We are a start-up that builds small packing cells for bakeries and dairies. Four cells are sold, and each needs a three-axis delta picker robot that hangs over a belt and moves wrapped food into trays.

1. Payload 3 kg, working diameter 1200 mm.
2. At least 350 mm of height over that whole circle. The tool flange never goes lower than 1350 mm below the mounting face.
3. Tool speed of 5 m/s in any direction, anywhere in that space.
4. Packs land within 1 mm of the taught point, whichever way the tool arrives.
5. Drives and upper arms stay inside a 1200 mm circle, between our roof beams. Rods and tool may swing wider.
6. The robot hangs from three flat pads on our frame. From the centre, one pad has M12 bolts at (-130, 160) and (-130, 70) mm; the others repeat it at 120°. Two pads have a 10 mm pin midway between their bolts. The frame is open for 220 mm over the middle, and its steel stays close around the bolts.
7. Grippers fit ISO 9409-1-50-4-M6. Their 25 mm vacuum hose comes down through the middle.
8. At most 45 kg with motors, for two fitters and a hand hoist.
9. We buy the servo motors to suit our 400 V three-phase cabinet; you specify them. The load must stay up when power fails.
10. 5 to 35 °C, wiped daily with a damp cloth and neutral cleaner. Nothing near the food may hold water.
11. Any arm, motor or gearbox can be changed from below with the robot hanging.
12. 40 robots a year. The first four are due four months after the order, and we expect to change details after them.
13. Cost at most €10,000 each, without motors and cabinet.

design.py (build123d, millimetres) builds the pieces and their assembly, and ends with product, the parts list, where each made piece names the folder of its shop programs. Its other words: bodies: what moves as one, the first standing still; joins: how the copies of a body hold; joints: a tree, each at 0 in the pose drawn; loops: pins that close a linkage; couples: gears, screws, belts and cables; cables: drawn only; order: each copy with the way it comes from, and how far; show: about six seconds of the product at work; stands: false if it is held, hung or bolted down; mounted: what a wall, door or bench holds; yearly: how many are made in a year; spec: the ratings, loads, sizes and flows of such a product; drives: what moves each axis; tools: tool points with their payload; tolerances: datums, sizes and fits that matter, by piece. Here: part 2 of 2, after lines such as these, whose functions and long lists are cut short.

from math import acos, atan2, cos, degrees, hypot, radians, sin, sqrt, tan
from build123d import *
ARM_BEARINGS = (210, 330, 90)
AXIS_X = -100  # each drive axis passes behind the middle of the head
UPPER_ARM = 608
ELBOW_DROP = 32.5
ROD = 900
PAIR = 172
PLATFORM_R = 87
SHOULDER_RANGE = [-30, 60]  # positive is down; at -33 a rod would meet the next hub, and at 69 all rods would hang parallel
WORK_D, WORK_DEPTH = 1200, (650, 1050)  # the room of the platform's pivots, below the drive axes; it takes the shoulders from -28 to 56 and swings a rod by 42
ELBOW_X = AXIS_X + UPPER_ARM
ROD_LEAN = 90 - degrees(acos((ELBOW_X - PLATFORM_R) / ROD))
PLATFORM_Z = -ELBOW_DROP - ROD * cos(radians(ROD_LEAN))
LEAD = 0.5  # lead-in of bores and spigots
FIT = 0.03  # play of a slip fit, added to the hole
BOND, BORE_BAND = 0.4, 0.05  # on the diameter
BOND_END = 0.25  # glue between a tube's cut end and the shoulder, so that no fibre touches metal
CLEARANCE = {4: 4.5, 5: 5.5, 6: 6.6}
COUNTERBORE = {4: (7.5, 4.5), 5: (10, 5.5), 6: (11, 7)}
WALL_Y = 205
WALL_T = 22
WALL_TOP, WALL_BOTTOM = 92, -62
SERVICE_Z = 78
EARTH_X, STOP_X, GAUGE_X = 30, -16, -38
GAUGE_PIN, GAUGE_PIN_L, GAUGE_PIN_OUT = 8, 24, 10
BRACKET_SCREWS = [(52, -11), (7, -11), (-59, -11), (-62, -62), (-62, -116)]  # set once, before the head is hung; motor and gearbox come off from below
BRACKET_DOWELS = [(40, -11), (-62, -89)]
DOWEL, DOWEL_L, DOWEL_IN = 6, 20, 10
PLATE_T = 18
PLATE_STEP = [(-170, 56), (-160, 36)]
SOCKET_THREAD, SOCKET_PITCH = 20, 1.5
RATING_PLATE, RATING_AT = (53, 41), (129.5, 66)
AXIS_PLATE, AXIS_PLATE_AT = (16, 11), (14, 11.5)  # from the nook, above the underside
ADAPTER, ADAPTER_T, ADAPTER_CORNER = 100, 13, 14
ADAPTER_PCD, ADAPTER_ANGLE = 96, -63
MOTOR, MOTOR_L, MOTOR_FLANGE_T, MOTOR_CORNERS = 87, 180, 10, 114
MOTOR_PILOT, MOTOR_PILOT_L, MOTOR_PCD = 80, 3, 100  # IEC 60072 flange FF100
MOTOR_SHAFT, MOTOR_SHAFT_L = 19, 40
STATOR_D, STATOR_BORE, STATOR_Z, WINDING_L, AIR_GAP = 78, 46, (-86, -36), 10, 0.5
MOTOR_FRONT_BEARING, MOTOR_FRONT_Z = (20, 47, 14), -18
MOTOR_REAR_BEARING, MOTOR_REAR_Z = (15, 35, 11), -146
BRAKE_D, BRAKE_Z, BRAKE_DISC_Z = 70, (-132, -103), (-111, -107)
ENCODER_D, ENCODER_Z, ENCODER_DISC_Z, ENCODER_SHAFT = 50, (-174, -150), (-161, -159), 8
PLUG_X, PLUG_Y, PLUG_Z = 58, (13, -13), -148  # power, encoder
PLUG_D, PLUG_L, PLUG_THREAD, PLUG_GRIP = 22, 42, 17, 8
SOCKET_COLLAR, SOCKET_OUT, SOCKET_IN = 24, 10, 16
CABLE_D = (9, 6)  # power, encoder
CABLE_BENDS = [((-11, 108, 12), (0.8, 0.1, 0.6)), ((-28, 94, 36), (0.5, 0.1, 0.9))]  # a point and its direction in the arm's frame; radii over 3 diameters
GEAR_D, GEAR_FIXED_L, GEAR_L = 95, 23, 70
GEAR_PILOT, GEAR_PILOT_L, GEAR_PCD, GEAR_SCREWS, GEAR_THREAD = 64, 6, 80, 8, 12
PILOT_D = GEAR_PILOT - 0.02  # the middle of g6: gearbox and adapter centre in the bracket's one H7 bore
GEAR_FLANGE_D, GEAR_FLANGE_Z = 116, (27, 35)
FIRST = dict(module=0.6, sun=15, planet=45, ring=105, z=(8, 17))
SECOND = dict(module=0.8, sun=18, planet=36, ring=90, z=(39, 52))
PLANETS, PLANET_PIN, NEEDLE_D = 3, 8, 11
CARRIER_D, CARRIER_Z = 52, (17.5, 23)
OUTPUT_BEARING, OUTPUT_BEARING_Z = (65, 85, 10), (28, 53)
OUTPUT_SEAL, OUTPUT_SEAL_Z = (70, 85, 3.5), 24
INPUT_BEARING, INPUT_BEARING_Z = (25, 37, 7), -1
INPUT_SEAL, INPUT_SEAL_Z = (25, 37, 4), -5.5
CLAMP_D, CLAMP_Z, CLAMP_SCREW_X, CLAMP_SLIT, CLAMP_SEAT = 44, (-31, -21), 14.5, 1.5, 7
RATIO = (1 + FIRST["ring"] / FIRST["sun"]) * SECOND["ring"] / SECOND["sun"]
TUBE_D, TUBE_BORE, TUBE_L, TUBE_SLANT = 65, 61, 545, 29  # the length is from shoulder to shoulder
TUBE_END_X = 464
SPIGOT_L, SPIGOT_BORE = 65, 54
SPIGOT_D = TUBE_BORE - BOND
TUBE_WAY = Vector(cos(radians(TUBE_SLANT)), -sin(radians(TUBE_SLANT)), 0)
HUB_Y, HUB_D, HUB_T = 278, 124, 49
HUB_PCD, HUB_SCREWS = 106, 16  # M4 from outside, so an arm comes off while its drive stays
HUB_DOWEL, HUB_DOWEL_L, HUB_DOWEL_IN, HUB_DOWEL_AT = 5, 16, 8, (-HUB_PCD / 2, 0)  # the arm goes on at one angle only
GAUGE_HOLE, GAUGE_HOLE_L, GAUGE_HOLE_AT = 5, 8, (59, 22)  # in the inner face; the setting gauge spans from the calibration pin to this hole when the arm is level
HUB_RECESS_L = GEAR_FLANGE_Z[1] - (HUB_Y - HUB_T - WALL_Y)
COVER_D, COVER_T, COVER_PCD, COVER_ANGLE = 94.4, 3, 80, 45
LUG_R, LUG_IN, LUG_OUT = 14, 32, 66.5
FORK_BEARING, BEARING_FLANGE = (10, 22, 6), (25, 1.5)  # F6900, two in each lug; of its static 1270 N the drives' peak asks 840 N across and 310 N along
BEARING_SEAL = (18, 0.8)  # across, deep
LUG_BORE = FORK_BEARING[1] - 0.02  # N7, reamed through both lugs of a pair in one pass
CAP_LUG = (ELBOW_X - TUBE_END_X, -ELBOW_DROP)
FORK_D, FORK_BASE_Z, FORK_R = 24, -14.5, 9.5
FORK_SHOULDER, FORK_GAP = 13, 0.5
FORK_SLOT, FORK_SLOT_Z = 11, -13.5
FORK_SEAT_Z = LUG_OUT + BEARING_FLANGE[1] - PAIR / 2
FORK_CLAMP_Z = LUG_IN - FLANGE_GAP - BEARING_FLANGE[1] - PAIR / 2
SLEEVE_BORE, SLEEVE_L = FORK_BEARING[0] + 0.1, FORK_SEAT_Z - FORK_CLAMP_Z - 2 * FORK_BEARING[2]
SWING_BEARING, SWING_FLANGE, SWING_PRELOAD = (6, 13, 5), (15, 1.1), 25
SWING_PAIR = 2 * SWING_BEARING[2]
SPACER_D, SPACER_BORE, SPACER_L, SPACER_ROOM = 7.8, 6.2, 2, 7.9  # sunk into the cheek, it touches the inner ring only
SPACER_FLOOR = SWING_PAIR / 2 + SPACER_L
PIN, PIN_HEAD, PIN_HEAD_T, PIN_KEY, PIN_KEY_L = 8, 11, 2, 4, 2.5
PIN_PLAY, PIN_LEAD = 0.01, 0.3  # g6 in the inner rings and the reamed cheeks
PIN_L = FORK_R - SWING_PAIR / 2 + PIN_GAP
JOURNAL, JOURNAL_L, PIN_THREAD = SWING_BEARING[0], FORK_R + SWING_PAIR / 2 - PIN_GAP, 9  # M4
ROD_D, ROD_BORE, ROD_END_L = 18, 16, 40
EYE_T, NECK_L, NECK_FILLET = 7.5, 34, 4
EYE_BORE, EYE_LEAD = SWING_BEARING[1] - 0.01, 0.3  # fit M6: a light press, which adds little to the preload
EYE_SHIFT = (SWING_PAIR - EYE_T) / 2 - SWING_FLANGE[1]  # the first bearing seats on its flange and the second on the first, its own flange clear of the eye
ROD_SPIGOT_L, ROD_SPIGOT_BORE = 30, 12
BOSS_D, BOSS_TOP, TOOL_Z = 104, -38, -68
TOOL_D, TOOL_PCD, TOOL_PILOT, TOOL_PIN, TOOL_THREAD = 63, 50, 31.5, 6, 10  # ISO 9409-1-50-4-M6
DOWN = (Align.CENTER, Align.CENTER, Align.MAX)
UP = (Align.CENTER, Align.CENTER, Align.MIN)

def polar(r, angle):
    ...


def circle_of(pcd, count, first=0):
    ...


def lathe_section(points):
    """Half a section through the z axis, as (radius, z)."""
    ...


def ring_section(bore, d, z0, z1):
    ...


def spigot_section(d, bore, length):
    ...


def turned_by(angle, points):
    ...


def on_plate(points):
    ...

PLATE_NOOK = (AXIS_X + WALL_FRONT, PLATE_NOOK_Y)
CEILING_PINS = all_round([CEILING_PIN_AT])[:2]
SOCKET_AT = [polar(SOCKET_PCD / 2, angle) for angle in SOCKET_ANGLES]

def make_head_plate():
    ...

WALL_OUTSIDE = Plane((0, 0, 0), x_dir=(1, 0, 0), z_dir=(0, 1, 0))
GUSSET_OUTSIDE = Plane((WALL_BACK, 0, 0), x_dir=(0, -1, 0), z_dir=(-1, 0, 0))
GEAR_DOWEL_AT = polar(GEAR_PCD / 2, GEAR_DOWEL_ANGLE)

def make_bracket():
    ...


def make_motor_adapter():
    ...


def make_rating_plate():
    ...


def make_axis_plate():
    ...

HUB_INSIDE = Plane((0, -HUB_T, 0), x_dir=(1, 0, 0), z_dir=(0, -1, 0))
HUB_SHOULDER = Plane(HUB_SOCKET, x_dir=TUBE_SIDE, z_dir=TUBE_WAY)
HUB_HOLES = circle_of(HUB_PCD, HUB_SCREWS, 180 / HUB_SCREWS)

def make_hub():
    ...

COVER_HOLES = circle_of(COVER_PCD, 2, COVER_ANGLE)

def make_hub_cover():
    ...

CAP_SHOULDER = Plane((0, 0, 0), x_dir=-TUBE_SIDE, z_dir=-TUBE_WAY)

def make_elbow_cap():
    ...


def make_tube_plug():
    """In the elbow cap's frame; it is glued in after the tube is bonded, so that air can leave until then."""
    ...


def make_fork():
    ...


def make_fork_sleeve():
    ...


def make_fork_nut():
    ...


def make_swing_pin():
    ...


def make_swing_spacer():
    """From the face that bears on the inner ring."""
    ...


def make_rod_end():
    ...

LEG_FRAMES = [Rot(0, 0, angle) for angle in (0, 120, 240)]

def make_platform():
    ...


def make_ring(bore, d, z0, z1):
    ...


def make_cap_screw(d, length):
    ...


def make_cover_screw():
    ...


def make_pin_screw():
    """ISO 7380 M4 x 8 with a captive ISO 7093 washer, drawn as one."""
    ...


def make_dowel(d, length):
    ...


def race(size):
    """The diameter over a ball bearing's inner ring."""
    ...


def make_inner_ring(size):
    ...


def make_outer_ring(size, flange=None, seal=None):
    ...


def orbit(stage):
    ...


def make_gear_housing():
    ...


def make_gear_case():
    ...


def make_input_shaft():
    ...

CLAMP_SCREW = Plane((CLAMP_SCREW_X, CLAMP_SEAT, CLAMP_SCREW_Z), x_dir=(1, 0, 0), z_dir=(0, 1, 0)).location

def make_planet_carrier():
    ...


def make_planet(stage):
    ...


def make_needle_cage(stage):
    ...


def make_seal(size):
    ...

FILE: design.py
# ---------------------------------------------------------------- bought: servo motor and its plugs and sockets
def make_motor_housing():
    front, rear = MOTOR_FRONT_BEARING, MOTOR_REAR_BEARING
    with BuildPart() as housing:
        with BuildSketch():
            Rectangle(MOTOR, MOTOR)
            Circle(MOTOR_CORNERS / 2, mode=Mode.INTERSECT)
            with Locations(*circle_of(MOTOR_PCD, 4, 45)):
                Circle(CLEARANCE[6] / 2, mode=Mode.SUBTRACT)
        extrude(amount=-MOTOR_FLANGE_T)
        with BuildSketch():
            RegularPolygon(MOTOR / 2, 8, major_radius=False, rotation=22.5)
        extrude(amount=-MOTOR_L)
        chamfer(housing.faces().sort_by(Axis.Z)[0].edges(), 3)
        revolve(spigot_section(MOTOR_PILOT - FIT, 0, MOTOR_PILOT_L))
        revolve(lathe_section([
            (0, MOTOR_PILOT_L), (front[0] / 2 + 0.5, MOTOR_PILOT_L), (front[0] / 2 + 0.5, MOTOR_FRONT_Z + front[2] + 1), (front[1] / 2 - 3, MOTOR_FRONT_Z + front[2] + 1),
            (front[1] / 2 - 3, MOTOR_FRONT_Z + front[2]), (front[1] / 2, MOTOR_FRONT_Z + front[2]), (front[1] / 2, MOTOR_FRONT_Z - 2), (STATOR_D / 2, MOTOR_FRONT_Z - 2),
            (STATOR_D / 2, BRAKE_Z[0]), (rear[1] / 2, BRAKE_Z[0]), (rear[1] / 2, MOTOR_REAR_Z), (rear[1] / 2 - 3, MOTOR_REAR_Z), (rear[1] / 2 - 3, ENCODER_Z[1]),
            (STATOR_D / 2 - 3, ENCODER_Z[1]), (STATOR_D / 2 - 3, 3 - MOTOR_L), (0, 3 - MOTOR_L)]), mode=Mode.SUBTRACT)
        with Locations(*[(PLUG_X, y, PLUG_Z) for y in PLUG_Y]):
            with Locations((PLUG_D / 2 - 1, 0)):
                Box(PLUG_X + PLUG_D / 2 - MOTOR / 2, PLUG_D - 2, PLUG_D, align=(Align.MAX, Align.CENTER, Align.MAX))
            Cylinder(PLUG_THREAD / 2, PLUG_GRIP, align=UP)
    return housing.part


def make_motor_stator():
    (z0, z1), r, bore = STATOR_Z, STATOR_D / 2, STATOR_BORE / 2
    with BuildPart() as stator:
        revolve(ring_section(2 * bore, 2 * r, z0, z1))
        revolve(ring_section(2 * bore + 4, 2 * r - 8, z0 - WINDING_L, z1 + WINDING_L))
    return stator.part


def make_motor_rotor():
    front, rear, magnets = MOTOR_FRONT_BEARING[0] / 2, MOTOR_REAR_BEARING[0] / 2, STATOR_BORE / 2 - AIR_GAP
    with BuildPart() as rotor:
        revolve(lathe_section([
            (0, MOTOR_SHAFT_L), (MOTOR_SHAFT / 2 - LEAD, MOTOR_SHAFT_L), (MOTOR_SHAFT / 2, MOTOR_SHAFT_L - LEAD), (MOTOR_SHAFT / 2, 0), (front, 0), (front, MOTOR_FRONT_Z),
            (front + 2, MOTOR_FRONT_Z), (front + 2, STATOR_Z[1]), (magnets, STATOR_Z[1]), (magnets, STATOR_Z[0]), (front, STATOR_Z[0]),
            (front, MOTOR_REAR_Z + MOTOR_REAR_BEARING[2]), (rear, MOTOR_REAR_Z + MOTOR_REAR_BEARING[2]), (rear, MOTOR_REAR_Z), (ENCODER_SHAFT / 2, MOTOR_REAR_Z),
            (ENCODER_SHAFT / 2, ENCODER_DISC_Z[0]), (0, ENCODER_DISC_Z[0])]))
    return rotor.part


def make_motor_brake():
    with BuildPart() as brake:
        revolve(ring_section(MOTOR_FRONT_BEARING[0] + 6, BRAKE_D, *BRAKE_Z))
        revolve(ring_section(0, BRAKE_D - 8, BRAKE_DISC_Z[0] - 0.15, BRAKE_DISC_Z[1] + 0.15), mode=Mode.SUBTRACT)
    return brake.part


def make_motor_encoder():
    with BuildPart() as encoder:
        revolve(ring_section(0, ENCODER_D, *ENCODER_Z))
        revolve(ring_section(0, ENCODER_SHAFT + 2, ENCODER_DISC_Z[0], ENCODER_Z[1]), mode=Mode.SUBTRACT)
        revolve(ring_section(0, ENCODER_D - 8, ENCODER_DISC_Z[0] - 0.5, ENCODER_DISC_Z[1] + 0.5), mode=Mode.SUBTRACT)
    return encoder.part


def make_motor_plug():
    r = PLUG_D / 2
    with BuildPart() as plug:
        revolve(lathe_section([(PLUG_THREAD / 2, 0), (r, 0), (r, 16), (r - 1.5, 17), (r - 1.5, PLUG_L - 4), (r - 4, PLUG_L), (0, PLUG_L), (0, PLUG_GRIP), (PLUG_THREAD / 2, PLUG_GRIP)]))
    return plug.part


def make_head_socket():
    with BuildPart() as socket:
        with BuildSketch():
            RegularPolygon(SOCKET_COLLAR / 2, 6, major_radius=False)
        extrude(amount=-SOCKET_OUT / 2)
        Cylinder(PLUG_THREAD / 2, SOCKET_OUT, align=DOWN)
        revolve(spigot_section(SOCKET_THREAD, PLUG_THREAD - 1, SOCKET_IN))
        Cylinder(PLUG_THREAD / 2 - 2.5, SOCKET_IN / 2, align=UP)
    return socket.part


# ---------------------------------------------------------------- where things stand
HEAD = Pos(0, 0, -PLATFORM_Z - TOOL_Z)
ARMS = [HEAD * Rot(0, 0, bearing) for bearing in ARM_BEARINGS]
BRACKETS = [arm * Pos(AXIS_X, WALL_Y, 0) for arm in ARMS]
DRIVES = [bracket * WALL_OUTSIDE.location for bracket in BRACKETS]
MOTORS = [drive * Pos(0, 0, -WALL_T - ADAPTER_T) for drive in DRIVES]
PLATE = ARMS[2] * Pos(0, 0, WALL_TOP)
PLATFORM = ARMS[2] * Pos(0, 0, PLATFORM_Z)
FLIP = Rot(180, 0, 0)
ROD_WAY = Vector(-sin(radians(ROD_LEAN)), 0, -cos(radians(ROD_LEAN)))
PIN_WAY = Vector(cos(radians(ROD_LEAN)), 0, -sin(radians(ROD_LEAN)))
# The twelve rod joints: six at the elbows, then six at the platform
JOINTS = [(arm, Vector(x, side * PAIR / 2, z), side, way) for x, z, way in ((ELBOW_X, -ELBOW_DROP, 1), (PLATFORM_R, PLATFORM_Z, -1)) for arm in ARMS for side in (1, -1)]
FORKS = [arm * Plane(at, x_dir=PIN_WAY, z_dir=(0, side, 0)).location for arm, at, side, _ in JOINTS]
EYES = [arm * Plane(at + PIN_WAY * EYE_SHIFT, x_dir=Vector(0, side, 0).cross(ROD_WAY * way), z_dir=ROD_WAY * way).location for arm, at, side, way in JOINTS]
PINS = [fork * Pos(-SWING_PAIR / 2, 0, 0) * Rot(0, 90, 0) for fork in FORKS]
SWING_BEARINGS = [pin * place for pin in PINS for place in (Pos(0, 0, SWING_PAIR) * FLIP, Pos(0, 0, 0))]  # first, second
FORK_BEARINGS = [fork * place for fork in FORKS for place in (Pos(0, 0, FORK_SEAT_Z) * FLIP, Pos(0, 0, FORK_CLAMP_Z))]  # outer, inner


def planets_of(stage):
    return [drive * Rot(0, 0, 360 * i / PLANETS) * Pos(orbit(stage), 0, 0) for drive in DRIVES for i in range(PLANETS)]


def axis_plate_place():
    nook, step = Vector(turned_by(120, [PLATE_NOOK])[0]), Vector(PLATE_STEP[1])
    along = (nook - step).normalized()
    return PLATE * Plane(nook - along * AXIS_PLATE_AT[0] + Vector(0, 0, AXIS_PLATE_AT[1]), x_dir=along, z_dir=along.cross(Vector(0, 0, 1))).location


if __name__ == "__main__":
    bracket, adapter, hub, cover, cap, tube_plug = make_bracket(), make_motor_adapter(), make_hub(), make_hub_cover(), make_elbow_cap(), make_tube_plug()
    fork, sleeve, nut, swing_pin, spacer, rod_end = make_fork(), make_fork_sleeve(), make_fork_nut(), make_swing_pin(), make_swing_spacer(), make_rod_end()
    arm_tube, rod_tube = make_ring(TUBE_BORE, TUBE_D, BOND_END, TUBE_L - BOND_END), make_ring(ROD_BORE, ROD_D, ROD_END_L + BOND_END, ROD - ROD_END_L - BOND_END)
    m4x40, m5x20, m5x45, m6x20, m6x25 = make_cap_screw(4, 40), make_cap_screw(5, 20), make_cap_screw(5, 45), make_cap_screw(6, 20), make_cap_screw(6, 25)
    cover_screw, pin_screw = make_cover_screw(), make_pin_screw()
    bearing_seal, washer_6 = make_ring(race(FORK_BEARING) + 0.1, BEARING_SEAL[0], 0.2, BEARING_SEAL[1]), make_ring(6.4, 12, 0, 1.6)
    dowel, hub_dowel, gauge_pin = make_dowel(DOWEL, DOWEL_L), make_dowel(HUB_DOWEL, HUB_DOWEL_L), make_dowel(GAUGE_PIN, GAUGE_PIN_L)
    gear_housing, gear_case, input_shaft, carrier = make_gear_housing(), make_gear_case(), make_input_shaft(), make_planet_carrier()
    first_planet, second_planet, first_cage, second_cage = make_planet(FIRST), make_planet(SECOND), make_needle_cage(FIRST), make_needle_cage(SECOND)
    output_seal, input_seal = make_seal(OUTPUT_SEAL), make_seal(INPUT_SEAL)
    motor_housing, stator, rotor, brake, encoder = make_motor_housing(), make_motor_stator(), make_motor_rotor(), make_motor_brake(), make_motor_encoder()
    brake_disc, encoder_disc = make_ring(MOTOR_FRONT_BEARING[0], BRAKE_D - 10, *BRAKE_DISC_Z), make_ring(ENCODER_SHAFT, ENCODER_D - 10, *ENCODER_DISC_Z)
    plug, socket = make_motor_plug(), make_head_socket()
    outer = {size: make_outer_ring(size) for size in (OUTPUT_BEARING, INPUT_BEARING, MOTOR_FRONT_BEARING, MOTOR_REAR_BEARING)}
    outer |= {FORK_BEARING: make_outer_ring(FORK_BEARING, BEARING_FLANGE, BEARING_SEAL), SWING_BEARING: make_outer_ring(SWING_BEARING, SWING_FLANGE)}
    inner = {size: make_inner_ring(size) for size in outer}

    assembly = Compound(children=[
        PLATE * make_head_plate(),  # Head plate-1
        *[at * bracket for at in BRACKETS],  # Bracket
        *[at * Pos(x, y, WALL_TOP - DOWEL_IN) * dowel for at in BRACKETS for x, y in BRACKET_DOWELS],  # Bracket dowel
        *[at * Pos(x, y, WALL_TOP + PLATE_T - COUNTERBORE[6][1]) * m6x25 for at in BRACKETS for x, y in BRACKET_SCREWS],  # Bracket screw, thread lock
        *[at * Pos(GAUGE_X, -SERVICE_Z, GAUGE_PIN_OUT - GAUGE_PIN_L) * gauge_pin for at in DRIVES],  # Calibration pin
        *[at * Pos(EARTH_X, -SERVICE_Z, 0) * washer_6 for at in DRIVES],  # Earth washer
        *[at * Pos(EARTH_X, -SERVICE_Z, 1.6) * m6x20 for at in DRIVES],  # Earth screw
        BRACKETS[2] * GUSSET_OUTSIDE.location * Pos(WALL_Y - RATING_AT[0], RATING_AT[1], 0) * make_rating_plate(),  # Rating plate-1
        axis_plate_place() * make_axis_plate(),  # Axis plate-1
        *[at * Pos(*GEAR_DOWEL_AT, -DOWEL_IN) * dowel for at in DRIVES],  # Gearbox dowel
        *[at * gear_housing for at in DRIVES],  # Gearbox housing
        *[at * gear_case for at in DRIVES],  # Gearbox output case
        *[at * input_shaft for at in DRIVES],  # Gearbox input shaft
        *[at * carrier for at in DRIVES],  # Planet carrier
        *[at * first_planet for at in planets_of(FIRST)],  # First planet
        *[at * first_cage for at in planets_of(FIRST)],  # First needle cage
        *[at * second_planet for at in planets_of(SECOND)],  # Second planet
        *[at * second_cage for at in planets_of(SECOND)],  # Second needle cage
        *[at * Pos(0, 0, z) * inner[OUTPUT_BEARING] for at in DRIVES for z in OUTPUT_BEARING_Z],  # Output bearing inner ring
        *[at * Pos(0, 0, z) * outer[OUTPUT_BEARING] for at in DRIVES for z in OUTPUT_BEARING_Z],  # Output bearing outer ring
        *[at * Pos(0, 0, INPUT_BEARING_Z) * inner[INPUT_BEARING] for at in DRIVES],  # Input bearing inner ring
        *[at * Pos(0, 0, INPUT_BEARING_Z) * outer[INPUT_BEARING] for at in DRIVES],  # Input bearing outer ring
        *[at * Pos(0, 0, OUTPUT_SEAL_Z) * output_seal for at in DRIVES],  # Output seal
        *[at * Pos(0, 0, INPUT_SEAL_Z) * input_seal for at in DRIVES],  # Input seal
        *[at * CLAMP_SCREW * m5x20 for at in DRIVES],  # Clamp screw
        *[at * Pos(x, y, COUNTERBORE[6][1] - WALL_T) * FLIP * m6x25 for at in DRIVES for x, y in circle_of(GEAR_PCD, GEAR_SCREWS)],  # Gearbox screw, thread lock
        *[at * Pos(0, 0, -WALL_T) * adapter for at in DRIVES],  # Motor adapter
        *[at * Pos(x, y, COUNTERBORE[5][1]) * FLIP * m5x20 for at in MOTORS for x, y in circle_of(ADAPTER_PCD, 4, ADAPTER_ANGLE)],  # Adapter screw, thread lock
        *[at * motor_housing for at in MOTORS],  # Motor housing
        *[at * stator for at in MOTORS],  # Motor stator
        *[at * rotor for at in MOTORS],  # Motor rotor
        *[at * Pos(0, 0, MOTOR_FRONT_Z) * inner[MOTOR_FRONT_BEARING] for at in MOTORS],  # Motor front bearing inner ring
        *[at * Pos(0, 0, MOTOR_FRONT_Z) * outer[MOTOR_FRONT_BEARING] for at in MOTORS],  # Motor front bearing outer ring
        *[at * Pos(0, 0, MOTOR_REAR_Z) * inner[MOTOR_REAR_BEARING] for at in MOTORS],  # Motor rear bearing inner ring
        *[at * Pos(0, 0, MOTOR_REAR_Z) * outer[MOTOR_REAR_BEARING] for at in MOTORS],  # Motor rear bearing outer ring
        *[at * brake for at in MOTORS],  # Motor brake
        *[at * brake_disc for at in MOTORS],  # Brake disc
        *[at * encoder for at in MOTORS],  # Motor encoder
        *[at * encoder_disc for at in MOTORS],  # Encoder disc
        *[at * Pos(x, y, -MOTOR_FLANGE_T) * FLIP * m6x20 for at in MOTORS for x, y in circle_of(MOTOR_PCD, 4, 45)],  # Motor screw, thread lock
        *[at * Pos(PLUG_X, PLUG_Y[0], PLUG_Z) * plug for at in MOTORS],  # Power plug
        *[at * Pos(PLUG_X, PLUG_Y[1], PLUG_Z) * plug for at in MOTORS],  # Encoder plug
        *[at * Pos(*SOCKET_AT[0], WALL_TOP) * socket for at in ARMS],  # Power socket
        *[at * Pos(*SOCKET_AT[1], WALL_TOP) * socket for at in ARMS],  # Encoder socket
        *[at * Pos(AXIS_X, HUB_Y, 0) * hub for at in ARMS],  # Hub
        *[at * Pos(*HUB_DOWEL_AT, GEAR_FLANGE_Z[1] + HUB_DOWEL_IN - HUB_DOWEL_L) * hub_dowel for at in DRIVES],  # Hub dowel
        *[at * Pos(x, y, HUB_Y - WALL_Y - COUNTERBORE[4][1]) * m4x40 for at in DRIVES for x, y in HUB_HOLES],  # Hub screw, thread lock
        *[at * Pos(0, 0, GEAR_L) * cover for at in DRIVES],  # Hub cover
        *[at * Pos(x, y, GEAR_L + COVER_T) * cover_screw for at in DRIVES for x, y in COVER_HOLES],  # Cover screw, thread lock
        *[at * Pos(AXIS_X, HUB_Y, 0) * HUB_SHOULDER.location * arm_tube for at in ARMS],  # Arm tube
        *[at * Pos(TUBE_END_X, 0, 0) * cap for at in ARMS],  # Elbow cap
        *[at * Pos(TUBE_END_X, 0, 0) * tube_plug for at in ARMS],  # Tube plug
        *[at * fork for at in FORKS],  # Fork
        *[at * inner[FORK_BEARING] for at in FORK_BEARINGS],  # Fork bearing inner ring
        *[at * outer[FORK_BEARING] for at in FORK_BEARINGS],  # Fork bearing outer ring
        *[at * bearing_seal for at in FORK_BEARINGS],  # Fork bearing seal
        *[at * Pos(0, 0, FORK_CLAMP_Z + FORK_BEARING[2]) * sleeve for at in FORKS],  # Fork sleeve
        *[at * Pos(0, 0, FORK_CLAMP_Z) * nut for at in FORKS],  # Fork nut
        *[at * Pos(0, 0, FORK_SLOT_Z) * m5x45 for at in FORKS],  # Fork screw, thread lock
        *[at * swing_pin for at in PINS],  # Swing pin
        *[at * Pos(0, 0, SWING_PAIR) * spacer for at in PINS],  # Swing spacer
        *[at * Pos(0, 0, FORK_R + SWING_PAIR / 2) * pin_screw for at in PINS],  # Pin screw, thread lock
        *[at * rod_end for at in EYES],  # Rod end
        *[at * inner[SWING_BEARING] for at in SWING_BEARINGS],  # Swing bearing inner ring
        *[at * outer[SWING_BEARING] for at in SWING_BEARINGS],  # Swing bearing outer ring
        *[at * rod_tube for at in EYES[:6]],  # Rod tube
        PLATFORM * make_platform(),  # Platform-1
    ])


# ---------------------------------------------------------------- the product
def point(place, x=0, y=0, z=0):
    return list((place * Pos(x, y, z)).position)


def way(place, x=0, y=0, z=0):
    return list(Vector(point(place, x, y, z)) - place.position)


def named(piece, k, each=1):
    """The copies of a piece in arm, rod or joint number k, counted from 0."""
    return [f"{piece}-{k * each + i + 1}" for i in range(each)]


def one_each(k, *pieces):
    return [f"{piece}-{k + 1}" for piece in pieces]


def thread(d, pitch, start, end, male=False):
    return {"male": male, "d": d, "pitch": pitch, "from": list(start), "to": list(end)}


def made(folder, material, finish):
    return {"folder": folder, "material": material, "finish": finish}


def part_of(unit, grams, material="steel", finish="steel", **more):
    return {"bought": unit, "material": material, "finish": finish, "grams": grams, **more}


def carbon_tube(d, bore, length, straight, grams):
    text = f"roll-wrapped carbon fibre tube {d} x {bore}, bore {bore} +-{BORE_BAND}, straight within {straight}, cut to {length - 2 * BOND_END} +-0.1"
    return part_of(text, grams, "carbon fibre", CARBON)


AL, HARD_AL, SHEET_AL, STAINLESS = "aluminium 6061-T6", "aluminium 7075-T6", "aluminium 5052-H32", "stainless steel 303"
SILVER, BLACK, CARBON = "#b4b3b8 anodised aluminium", "#141414 anodised", "#4c4d48 plastic"
# The encoders can't see the backlash: at its limit, one shoulder moves the tool 0.12 either way in the middle and 0.23 at the rim. Each unit comes with its measured value
GEARBOX = "planetary hub gearbox 40:1, two stages, turning case, 100 Nm rated, 180 Nm peak, reduced backlash of 1 arcmin at most, pilot g6, angular contact bearings 71813"
# The brake gives 160 Nm at the shoulder: three times what holding asks, and under the gearbox's peak
SERVO = "servo motor 400 V 2.3 Nm 6000 rpm, 87 mm flange with reduced run-out (DIN 42955 R), with 24 V holding brake 4 Nm and multi-turn absolute encoder"
F6900 = "flanged ball bearing F6900-2RS 10 x 22 x 6"
F686 = f"flanged ball bearing F686-2RS 6 x 13 x 5, class P5, in matched back-to-back pairs {SWING_PAIR} +-0.1 wide, preloaded {SWING_PRELOAD} N"

pieces = {
    "Head plate": made("head_plate", AL, SILVER),
    "Bracket": made("bracket", AL, SILVER),
    "Motor adapter": made("motor_adapter", AL, SILVER),
    "Hub": made("hub", AL, SILVER),
    "Hub cover": made("hub_cover", SHEET_AL, BLACK),
    "Elbow cap": made("elbow_cap", AL, SILVER),
    "Tube plug": made("tube_plug", SHEET_AL, BLACK),
    "Fork": made("fork", HARD_AL, SILVER),
    "Fork sleeve": made("fork_sleeve", HARD_AL, SILVER),
    "Fork nut": made("fork_nut", STAINLESS, "stainless steel"),
    "Swing pin": made("swing_pin", STAINLESS, "stainless steel"),
    "Swing spacer": made("swing_spacer", STAINLESS, "stainless steel"),
    "Rod end": made("rod_end", HARD_AL, BLACK),
    "Platform": made("platform", AL, SILVER),
    "Rating plate": made("rating_plate", SHEET_AL, BLACK),
    "Axis plate": made("axis_plate", SHEET_AL, BLACK),
    "Arm tube": carbon_tube(TUBE_D, TUBE_BORE, TUBE_L, 0.1, 335),
    "Rod tube": carbon_tube(ROD_D, ROD_BORE, ROD - 2 * ROD_END_L, 0.3, 68),
    "Gearbox housing": part_of(GEARBOX, 1300, finish="#6c6c72 paint", threads=[thread(6, 1, (x, y, 0), (x, y, GEAR_THREAD)) for x, y in circle_of(GEAR_PCD, GEAR_SCREWS)]),
    "Gearbox output case": part_of(GEARBOX, 930, finish="#6c6c72 paint", threads=[
        thread(4, 0.7, (x, y, z1), (x, y, z0)) for holes, (z0, z1) in ((COVER_HOLES, (GEAR_L - 6, GEAR_L)), (HUB_HOLES, GEAR_FLANGE_Z)) for x, y in holes]),
    "Gearbox input shaft": part_of(GEARBOX, 140, threads=[thread(5, 0.8, point(CLAMP_SCREW, z=-CLAMP_SEAT - CLAMP_SLIT / 2), point(CLAMP_SCREW, z=-21))]),
    "Planet carrier": part_of(GEARBOX, 130),
    "First planet": part_of(GEARBOX, 33),
    "Second planet": part_of(GEARBOX, 56),
    "First needle cage": part_of(GEARBOX, 2),
    "Second needle cage": part_of(GEARBOX, 3),
    "Output bearing inner ring": part_of(GEARBOX, 50),
    "Output bearing outer ring": part_of(GEARBOX, 75),
    "Input bearing inner ring": part_of(GEARBOX, 8),
    "Input bearing outer ring": part_of(GEARBOX, 14),
    "Output seal": part_of(GEARBOX, 8, "rubber FKM", "black rubber"),
    "Input seal": part_of(GEARBOX, 4, "rubber FKM", "black rubber"),
    "Motor housing": part_of(SERVO, 1000, "aluminium", "#a9a8ae paint", threads=[thread(PLUG_THREAD, 1, (PLUG_X, y, PLUG_Z), (PLUG_X, y, PLUG_Z + PLUG_GRIP), True) for y in PLUG_Y]),
    "Motor stator": part_of(SERVO, 1150, finish="copper"),
    "Motor rotor": part_of(SERVO, 750),
    "Motor front bearing inner ring": part_of(SERVO, 35),
    "Motor front bearing outer ring": part_of(SERVO, 70),
    "Motor rear bearing inner ring": part_of(SERVO, 15),
    "Motor rear bearing outer ring": part_of(SERVO, 30),
    "Motor brake": part_of(SERVO, 430, finish="blackened steel"),
    "Brake disc": part_of(SERVO, 40),
    "Motor encoder": part_of(SERVO, 75, "PBT-GF30", "black plastic"),
    "Encoder disc": part_of(SERVO, 5, "glass", "clear"),
    "Power plug": part_of("keyed M17 power plug, 7 poles, 630 V 14 A", 55, "brass", "nickel", threads=[thread(PLUG_THREAD, 1, (0, 0, 0), (0, 0, PLUG_GRIP))]),
    "Encoder plug": part_of("keyed M17 signal plug, 12 poles, 60 V 3 A", 50, "brass", "nickel", threads=[thread(PLUG_THREAD, 1, (0, 0, 0), (0, 0, PLUG_GRIP))]),
    "Power socket": part_of("keyed push-pull panel socket connector, 7 poles, 630 V 14 A, M20 x 1.5", 40, "brass", "nickel", threads=[thread(SOCKET_THREAD, SOCKET_PITCH, (0, 0, 0), (0, 0, SOCKET_IN), True)]),
    "Encoder socket": part_of("keyed push-pull panel socket connector, 12 poles, 60 V 3 A, M20 x 1.5", 38, "brass", "nickel", threads=[thread(SOCKET_THREAD, SOCKET_PITCH, (0, 0, 0), (0, 0, SOCKET_IN), True)]),
    "Fork bearing inner ring": part_of(F6900, 3.4),
    "Fork bearing outer ring": part_of(F6900, 7.5),
    "Fork bearing seal": part_of(F6900, 0.2, "rubber NBR", "black rubber"),
    "Swing bearing inner ring": part_of(F686, 0.9),
    "Swing bearing outer ring": part_of(F686, 2.1),
    "Bracket dowel": {"bought": "ISO2338 6x20"},
    "Gearbox dowel": {"bought": "ISO2338 6x20"},
    "Hub dowel": {"bought": "ISO2338 5x16"},
    "Calibration pin": {"bought": "ISO2338 8x24"},
    "Bracket screw, thread lock": {"bought": "ISO4762 M6x25"},
    "Gearbox screw, thread lock": {"bought": "ISO4762 M6x25"},
    "Motor screw, thread lock": {"bought": "ISO4762 M6x20"},
    "Earth screw": {"bought": "ISO4762 M6x20", "finish": "blackened steel"},
    "Earth washer": {"bought": "ISO7089 M6", "finish": "blackened steel"},
    "Adapter screw, thread lock": {"bought": "ISO4762 M5x20"},
    "Clamp screw": {"bought": "ISO4762 M5x20"},
    "Hub screw, thread lock": {"bought": "ISO4762 M4x40", "finish": "blackened steel"},
    "Cover screw, thread lock": {"bought": "ISO10642 M4x8", "finish": "zinc steel"},
    "Fork screw, thread lock": {"bought": "ISO4762 M5x45"},
    "Pin screw, thread lock": part_of("button head screw M4 x 8 with captive washer 12 x 1", 2.1, finish="zinc steel", threads=[thread(4, 0.7, (0, 0, 0), (0, 0, -7), True)]),
}

bodies = {"head": ["Head plate-1"], "platform": ["Platform-1"]}
joints, couples, loops, joins, drives, cables, order = [], [], [], [], [], [], []


def hinge(name, on, moves, place, axis, **more):
    joints.append({"name": name, "type": "hinge", "on": on, "moves": moves, "at": point(place), "axis": way(place, *axis), **more})


def geared(follows, drive, ratio, *between):
    couples.append({"follows": follows, "drive": drive, "ratio": ratio, "between": list(between), "unit": True})


def put(copies, place, direction, travel):
    return {"put": copies, "from": way(place, *direction), "travel": travel}


X, Y, Z, BACK = (1, 0, 0), (0, 1, 0), (0, 0, 1), (0, 0, -1)

# Shoulders: motor, clamp hub, first sun, planets, carrier with the second sun, planets on fixed pins, ring gear in the case, hub
for k, drive in enumerate(DRIVES):
    n = k + 1
    bodies[f"upper arm {n}"] = [*one_each(k, "Hub", "Hub dowel", "Arm tube", "Elbow cap", "Tube plug", "Hub cover", "Gearbox output case", "Output seal"),
                                *named("Output bearing outer ring", k, 2), *named("Hub screw, thread lock", k, HUB_SCREWS), *named("Cover screw, thread lock", k, 2)]
    bodies[f"rotor {n}"] = one_each(k, "Motor rotor", "Gearbox input shaft", "Clamp screw", "Brake disc", "Encoder disc", "Input bearing inner ring",
                                    "Motor front bearing inner ring", "Motor rear bearing inner ring")
    bodies[f"carrier {n}"] = named("Planet carrier", k)
    # The three ranges aren't free of each other: in every mode, axis jogging too, the controller holds the platform within WORK_D and WORK_DEPTH,
    # where the rod ends clear their lugs and the rods the hubs
    hinge(f"shoulder {n}", "head", f"upper arm {n}", drive * Pos(0, 0, sum(SECOND["z"]) / 2), Z, range=SHOULDER_RANGE)
    hinge(f"rotor {n}", "head", f"rotor {n}", drive, Z)
    hinge(f"carrier {n}", "head", f"carrier {n}", drive * Pos(0, 0, CARRIER_Z[1]), Z)
    for i in range(k * PLANETS, n * PLANETS):
        first, second = f"first planet {i + 1}", f"second planet {i + 1}"
        bodies[first], bodies[second] = one_each(i, "First planet", "First needle cage"), one_each(i, "Second planet", "Second needle cage")
        hinge(first, f"carrier {n}", first, planets_of(FIRST)[i] * Pos(0, 0, sum(FIRST["z"]) / 2), Z)
        hinge(second, "head", second, planets_of(SECOND)[i] * Pos(0, 0, sum(SECOND["z"]) / 2), Z)
        geared(second, f"shoulder {n}", SECOND["ring"] / SECOND["planet"], f"Second planet-{i + 1}", f"Gearbox output case-{n}")
        # A first planet really rolls in the housing's fixed ring, and only rides on the carrier's pin
        geared(first, f"carrier {n}", -FIRST["ring"] / FIRST["planet"], f"First planet-{i + 1}", f"Planet carrier-{n}")
    i = k * PLANETS + 1
    geared(f"carrier {n}", f"second planet {i}", -SECOND["planet"] / SECOND["sun"], f"Planet carrier-{n}", f"Second planet-{i}")
    # The input shaft turns the carrier through its sun and the first planets; the two don't touch
    geared(f"rotor {n}", f"carrier {n}", 1 + FIRST["ring"] / FIRST["sun"], f"Gearbox input shaft-{n}", f"Planet carrier-{n}")
    drives.append({"joint": f"shoulder {n}", "by": one_each(k, "Motor stator", "Motor rotor"), "rated": 86, "peak": 180, "speed": 6000 * 6 / RATIO, "brake": True})
    joins += [[*one_each(k, "Hub", "Arm tube"), "glue"], [*one_each(k, "Elbow cap", "Arm tube"), "glue"], [*one_each(k, "Tube plug", "Elbow cap"), "glue"], [*one_each(k, "Gearbox input shaft", "Motor rotor"), "clamp"],
              [*one_each(k, "Hub dowel", "Hub"), "press"], *[[copy, f"Bracket-{n}", "press"] for copy in [*named("Bracket dowel", k, 2), *one_each(k, "Calibration pin", "Gearbox dowel")]]]
joins += [["Rating plate-1", "Bracket-3", "glue"], ["Axis plate-1", "Head plate-1", "glue"]]


def lug_of(j):
    """The body and the copy that carry rod joint j."""
    return (f"upper arm {j // 2 + 1}", f"Elbow cap-{j // 2 + 1}") if j < 6 else ("platform", "Platform-1")


# Rod joints: each fork pitches in its lug, and each rod swings in its two forks
# These hinges follow the shoulders and state no range; a swing really ends at 51 degrees, and a pitch where the rod meets tube or leg
for j in range(12):
    body, lug = lug_of(j)
    bodies[body] += [*named("Fork bearing outer ring", j, 2), *named("Fork bearing seal", j, 2)]
    bodies[f"fork {j + 1}"] = [*one_each(j, "Fork", "Fork sleeve", "Fork nut", "Fork screw, thread lock", "Swing pin", "Swing spacer", "Pin screw, thread lock"),
                               *named("Fork bearing inner ring", j, 2), *named("Swing bearing inner ring", j, 2)]
    bodies.setdefault(f"rod {j % 6 + 1}", named("Rod tube", j % 6)).extend([f"Rod end-{j + 1}", *named("Swing bearing outer ring", j, 2)])
    joins += [[f"Rod end-{j + 1}", f"Rod tube-{j % 6 + 1}", "glue"], [*one_each(j, "Swing spacer", "Fork"), "glue"]]
    joins += [[ring, f"Rod end-{j + 1}", "press"] for ring in named("Swing bearing outer ring", j, 2)]
    joins += [[ring, lug, "press"] for ring in named("Fork bearing outer ring", j, 2)]
for j in range(6):
    n, top, bottom = j + 1, FORKS[j], FORKS[j + 6]
    hinge(f"elbow pitch {n}", lug_of(j)[0], f"fork {n}", top * Pos(0, 0, FORK_SEAT_Z), Z)
    hinge(f"elbow swing {n}", f"fork {n}", f"rod {n}", top, X)
    hinge(f"platform swing {n}", f"rod {n}", f"fork {n + 6}", bottom, X)
    if j == 0:
        hinge("platform pitch", f"fork {n + 6}", "platform", bottom * Pos(0, 0, FORK_SEAT_Z), Z)
    else:
        loops += [{"between": [f"fork {n + 6}", "platform"], "at": point(bottom, z=z), "axis": way(bottom, *Z)} for z in (FORK_SEAT_Z - 2, FORK_CLAMP_Z + 2)]  # its two bearings


def forks_into(lugs):
    """The bearings go in with retaining compound, which holds 3 kN a ring; the inner one is pressed on both its rings, by a jaw that reaches between the lugs.
    The nut is held by its flats, and the screw is driven from outside, through the fork's slot. Before the compound sets, a forked wedge under the inner bearing's flange
    draws its outer ring back until the fork's drag has risen by 5 N mm: the pair then has no play. The spacer goes in through the inner cheek, and a drop of compound keeps it."""
    steps = []
    for j in lugs:
        outside, inside = (one_each(i, "Fork bearing inner ring", "Fork bearing outer ring", "Fork bearing seal") for i in (2 * j, 2 * j + 1))
        steps += [put(outside, FORKS[j], Z, 12), put(named("Fork", j), FORKS[j], Z, 45), put(named("Fork sleeve", j), FORKS[j], BACK, 34), put(inside, FORKS[j], BACK, 10),
                  put(named("Fork nut", j), FORKS[j], BACK, 8), put(named("Fork screw, thread lock", j), FORKS[j], Z, 70), put(named("Swing spacer", j), PINS[j], BACK, 25)]
    return steps


def pinned(j):
    """The screw is tightened to 1.5 N m: its 1.9 kN holds inner rings and pin by friction up to 570 N, more than a rod's peak."""
    return [put(named("Swing pin", j), PINS[j], BACK, 50), put(named("Pin screw, thread lock", j), PINS[j], Z, 12)]


order += [{"put": ["Head plate-1"]}, put(["Axis plate-1"], axis_plate_place(), Z, 10), *[put(one_each(k, "Power socket", "Encoder socket"), HEAD, BACK, 25) for k in range(3)]]

for k, (arm, drive) in enumerate(zip(ARMS, DRIVES)):
    gearbox = [*one_each(k, "Gearbox housing", "Gearbox output case", "Gearbox input shaft", "Planet carrier", "Input bearing inner ring", "Input bearing outer ring", "Output seal", "Input seal"),
               *[copy for piece in ("First planet", "Second planet", "First needle cage", "Second needle cage") for copy in named(piece, k, PLANETS)],
               *named("Output bearing inner ring", k, 2), *named("Output bearing outer ring", k, 2)]
    motor = one_each(k, "Motor housing", "Motor stator", "Motor rotor", "Motor brake", "Brake disc", "Motor encoder", "Encoder disc", "Motor front bearing inner ring",
                     "Motor front bearing outer ring", "Motor rear bearing inner ring", "Motor rear bearing outer ring")
    order += [
        # The clamp screw comes loose in its gearbox; it is tightened through the adapter's key hole once the motor is on, and the motor's screws after it,
        # so that the shafts line up within the pilots' play
        {"group": f"gearbox {k + 1}", "steps": [{"put": gearbox}, put(named("Clamp screw", k), drive, Y, 35)]},
        {"group": f"drive {k + 1}", "steps": [
            {"put": named("Bracket", k)}, put(named("Bracket dowel", k, 2), arm, Z, 20), put(one_each(k, "Calibration pin", "Gearbox dowel"), drive, Z, 20),
            put(named("Earth washer", k), drive, Z, 10), put(named("Earth screw", k), drive, Z, 25),
            put([f"@gearbox {k + 1}"], drive, Z, 40), put(named("Gearbox screw, thread lock", k, GEAR_SCREWS), drive, BACK, 140),
            put(named("Motor adapter", k), drive, BACK, 130), put(named("Adapter screw, thread lock", k, 4), drive, BACK, 130),
            put(motor, drive, BACK, 140), put(named("Motor screw, thread lock", k, 4), drive, BACK, 200), put(one_each(k, "Power plug", "Encoder plug"), drive, Z, 15)]},
        put([f"@drive {k + 1}"], arm, BACK, 200), put(named("Bracket screw, thread lock", k, len(BRACKET_SCREWS)), arm, Z, 40)]
order.append(put(["Rating plate-1"], ARMS[2], (-1, 0, 0), 10))

# Bonding: the anodised spigots are primed, the tubes' bores abraded and gauged; two-part epoxy paste with 0.075 glass beads keeps fibre and metal apart.
# The tightest spigot floats 0.08 each way before it meets the beads; its own position asks 0.05 of that, and the arm tube's bow 0.02.
# Length and angle come from a jig, which holds the ends by their fits until the epoxy has cured
#   Upper arm: the hub on a mandrel with the dowel's hole, the cap on a bar through both lugs; UPPER_ARM within 0.05, axes parallel within 0.03 over the lugs
#   Rod: both eyes on parallel pins, scoops to one side; ROD within 0.03, eyes parallel within 0.05 degrees; the two rods of a pair come off the same pins
# Once cured, each arm is proved with 270 N m and each rod with 800 N, one and a half times the drives' peak; then the plug is glued into the cap's mouth, and the bearings go in, with retaining compound
for k, (arm, drive) in enumerate(zip(ARMS, DRIVES)):
    order += [
        {"group": f"upper arm {k + 1}", "steps": [
            {"put": named("Hub", k)}, put(named("Hub dowel", k), drive, BACK, 25), put(named("Arm tube", k), arm, TUBE_WAY, 75), put(named("Elbow cap", k), arm, TUBE_WAY, 75),
            put(named("Tube plug", k), arm, X, 40),
            *forks_into((2 * k, 2 * k + 1))]},
        put([f"@upper arm {k + 1}"], drive, Z, 60), put(named("Hub screw, thread lock", k, HUB_SCREWS), drive, Z, 50),
        put(named("Hub cover", k), drive, Z, 15), put(named("Cover screw, thread lock", k, 2), drive, Z, 15)]
# The platform lies on a stand until its last rod is pinned, and whenever a brake is released by hand
for j in range(6):
    steps = [{"put": named("Rod tube", j)}, *[put(named("Rod end", end), EYES[end], BACK, 40) for end in (j, j + 6)]]
    steps += [put(one_each(i, "Swing bearing inner ring", "Swing bearing outer ring"), SWING_BEARINGS[i], BACK, 10) for end in (j, j + 6) for i in (2 * end, 2 * end + 1)]
    order += [{"group": f"rod {j + 1}", "steps": steps}, put([f"@rod {j + 1}"], FORKS[j], Z, 30), *pinned(j)]
    if j == 0:
        order += [{"group": "platform", "steps": [{"put": ["Platform-1"]}, *forks_into(range(6, 12))]}, put(["@platform"], FORKS[j], BACK, 30)]
    order += pinned(j + 6)

# Supply, from the cabinet through the sockets in the head plate; the cabinet's leads come down through the frame's opening
#   400 V three-phase from three servo amplifiers, each behind a 10 A breaker: power socket, power lead 4 x 0.75 mm2 with earth, power plug, stator
#   3.5 A gives the rated torque; the amplifiers' limit of 7.3 A gives the gearbox's 180 Nm
#   24 V DC, 0.5 A for each brake, from its amplifier's fused brake output: the pair of 0.34 mm2 in the same lead
#   10 V DC, 0.15 A for each encoder and winding thermistor, from its amplifier's feedback input: encoder socket, screened encoder lead, encoder plug
#   The robot works in a guarded cell, whose stop buttons and doors start a safe stop 1 in two channels on all amplifiers: the motors brake along the path within their
#   current limit, then the brakes close, and after 0.4 s torque is switched off. Only a power cut or a drive's fault drops the brakes in motion
#   The cell's earth leads go under the earth screws, on faces that are masked when anodising
for arm, motor in zip(ARMS, MOTORS):
    for d, finish, y, (bend, heading), (sx, sy) in zip(CABLE_D, ("dark grey plastic", "grey plastic"), PLUG_Y, CABLE_BENDS, SOCKET_AT):
        cables.append({"d": d, "finish": finish, "through": [
            ["head", point(motor, PLUG_X, y, PLUG_Z + PLUG_L), way(arm, *Y)],
            ["head", point(arm, *bend), way(arm, *heading)],
            ["head", point(arm, sx, sy, WALL_TOP - SOCKET_OUT), way(arm, *Z)]]})


def pose(x, y, down):
    """The shoulder angles that put the platform's pivots so far below the drive axes."""
    angles = {}
    for n, bearing in enumerate(ARM_BEARINGS, 1):
        u, v = turned_by(-bearing, [(x, y)])[0]
        out, lever = u + PLATFORM_R - AXIS_X, hypot(UPPER_ARM, ELBOW_DROP)
        spread = acos((lever**2 + out**2 + down**2 + v**2 - ROD**2) / (2 * lever * hypot(out, down)))
        angles[f"shoulder {n}"] = round(degrees(atan2(down, out) - spread - atan2(ELBOW_DROP, UPPER_ARM)), 1)
    return angles


# Two pick-and-place cycles: over the belt, down, up, across, down into the box
HIGH, LOW = WORK_DEPTH[0] + 150, WORK_DEPTH[1] - 20
STATIONS = [polar(WORK_D / 2 - 80, angle) for angle in (200, 340, 90, 270)]
PICKS = [*[(x, y, down) for x, y in STATIONS for down in (HIGH, LOW, HIGH)][:-1], (0, 0, -PLATFORM_Z)]


def held_to(datums, *features):
    return {"general": "ISO 2768-mK", "datums": datums, "features": list(features)}


def fit(at, size, position=0.03):
    return {"at": at, "size": size, "position": position, "ra": 0.8}


def flat(at, place):
    return {"at": at, "place": place}


def bonded(frame, d, length):
    """A spigot and its shoulder; frame: on the axis, in the shoulder."""
    return [{"at": point(frame, y=d / 2, z=length / 2), "size": "js8", "position": 0.1, "ra": 3.2}, flat(point(frame, y=d / 2 + 0.5), 0.1)]


def lug_pair(frame):
    """One bore through two lugs, the faces that space the rods, and the faces between the lugs; frame: in the middle of the pitch axis."""
    land = (BEARING_FLANGE[0] + LUG_BORE) / 4 + LEAD
    return [feature for s in (1, -1) for feature in (
        fit(point(frame, y=s * (LUG_IN + LUG_OUT) / 2), N7), flat(point(frame, land, s * LUG_OUT), 0.025), flat(point(frame, land, s * LUG_IN), 0.08))]


N7, M6, G6 = [-0.008, 0.013], [-0.005, 0.006], [-0.009, 0.01]  # on LUG_BORE, EYE_BORE and PILOT_D
CHEEK_X, SHOULDER_X, SPACER_R = (FORK_R + SPACER_FLOOR) / 2, (FORK_SHOULDER + FORK_BEARING[0]) / 4, (SPACER_BORE + SPACER_D) / 4
tolerances = {
    "Head plate": held_to([[0, 100, 0], [*on_plate(BRACKET_DOWELS[:1])[0], PLATE_T / 2]], flat([0, 100, PLATE_T], 0.05),
                          *[fit([x, y, PLATE_T / 2], "H7", 0.05) for x, y in [*on_plate(BRACKET_DOWELS[:1]), *CEILING_PINS]]),
    "Bracket": held_to([[-30, -11, WALL_TOP], [0, 0, 55]], fit([0, -WALL_T / 2, 0], "H7"), fit([GAUGE_X, -5, SERVICE_Z], "H6"), fit(point(WALL_OUTSIDE.location, *GEAR_DOWEL_AT, -5), "H6"),
                       *[fit([x, y, WALL_TOP - 5], "H6") for x, y in BRACKET_DOWELS]),
    "Hub": held_to([[55, HUB_RECESS_L - HUB_T, 0], [0, -HUB_T / 2, 0]], fit([0, -HUB_T / 2, 0], "H7"),
                   fit(point(HUB_INSIDE.location, *HUB_DOWEL_AT, -HUB_RECESS_L - 5), "H6"), fit(point(HUB_INSIDE.location, *GAUGE_HOLE_AT, -5), "H7"),
                   *bonded(HUB_SHOULDER.location, SPIGOT_D, SPIGOT_L)),
    "Motor adapter": held_to([[40, 0, 0], [PILOT_D / 2, 0, 2]], fit([PILOT_D / 2, 0, 2], G6, 0.02), fit([MOTOR_PILOT / 2, 0, 2 - ADAPTER_T], "H7"), flat([45, 0, -ADAPTER_T], 0.02)),
    "Elbow cap": held_to([[CAP_LUG[0] + LUG_R - 1, LUG_OUT, CAP_LUG[1]], [CAP_LUG[0], (LUG_IN + LUG_OUT) / 2, CAP_LUG[1]]], *lug_pair(Pos(CAP_LUG[0], 0, CAP_LUG[1])),
                         *bonded(CAP_SHOULDER.location, SPIGOT_D, SPIGOT_L)),
    "Fork": held_to([[SHOULDER_X, 0, FORK_SEAT_Z], [FORK_BEARING[0] / 2, 0, FORK_SEAT_Z - 3]], fit([FORK_BEARING[0] / 2, 0, FORK_SEAT_Z - 3], "h6"),
                    *[fit([s * CHEEK_X, 0, 0], "H7") for s in (1, -1)], *[flat([s * FORK_SLOT / 2, 0, -PIN], 0.05) for s in (1, -1)],
                    flat([SPACER_FLOOR, 0, SPACER_R], 0.05), flat([FORK_R, 0, -PIN], 0.1)),
    "Fork sleeve": held_to([[SHOULDER_X, 0, 0]], flat([SHOULDER_X, 0, SLEEVE_L], 0.05)),
    "Swing pin": held_to([[SPACER_R, 0, 0]], fit([(PIN - PIN_PLAY) / 2, 0, -PIN_L / 2], "js6", 0.01), fit([(JOURNAL - PIN_PLAY) / 2, 0, JOURNAL_L / 2], "js6", 0.01),
                         flat([JOURNAL / 2 - 0.6, 0, JOURNAL_L], 0.1), flat([PIN_HEAD / 2 - 0.5, 0, -PIN_L], 0.1)),
    "Swing spacer": held_to([[SPACER_R - 0.1, 0, 0]], flat([SPACER_R - 0.1, 0, SPACER_L], 0.03)),
    "Rod end": held_to([[EYE_T / 2, 0, -EYE_BORE / 2 - 1], [0, 0, 0]], fit([0, 0, 0], M6), flat([-EYE_T / 2, 0, -EYE_BORE / 2 - 1], 0.05),
                       *bonded(Pos(0, 0, ROD_END_L), ROD_BORE - BOND, ROD_SPIGOT_L)),
    "Platform": held_to([[0, TOOL_PCD / 2, TOOL_Z], [TOOL_PILOT / 2, 0, TOOL_Z + 4]], fit([TOOL_PILOT / 2, 0, TOOL_Z + 4], "H7"), fit([TOOL_PCD / 2, 0, TOOL_Z + 4], "H7"),
                        *[feature for frame in LEG_FRAMES for feature in lug_pair(frame * Pos(PLATFORM_R, 0, 0))]),
}

product = {
    "name": "Three-axis delta picker robot, 1200 mm, 3 kg",
    "yearly": 40,
    "pieces": pieces,
    "bodies": bodies,
    "joins": joins,
    "joints": joints,
    "couples": couples,
    "loops": loops,
    "drives": drives,
    "tolerances": tolerances,
    "tools": [{"on": "Platform-1", "at": point(PLATFORM, z=TOOL_Z), "payload_kg": 3}],
    "cables": cables,
    "order": order,
    "show": [{"move": pose(*at), "seconds": 0.5} for at in PICKS],
    "stands": False,
    "mounted": ["Head plate-1"],
    # The mass is an estimate: 29 kg of mechanics and three motors of 3.6 kg
    "spec": {"grams": 40000, "volts": 400, "watts": 4300, "celsius": [0, 40], "mates": [["Platform-1", "PCD 50"]]},
}
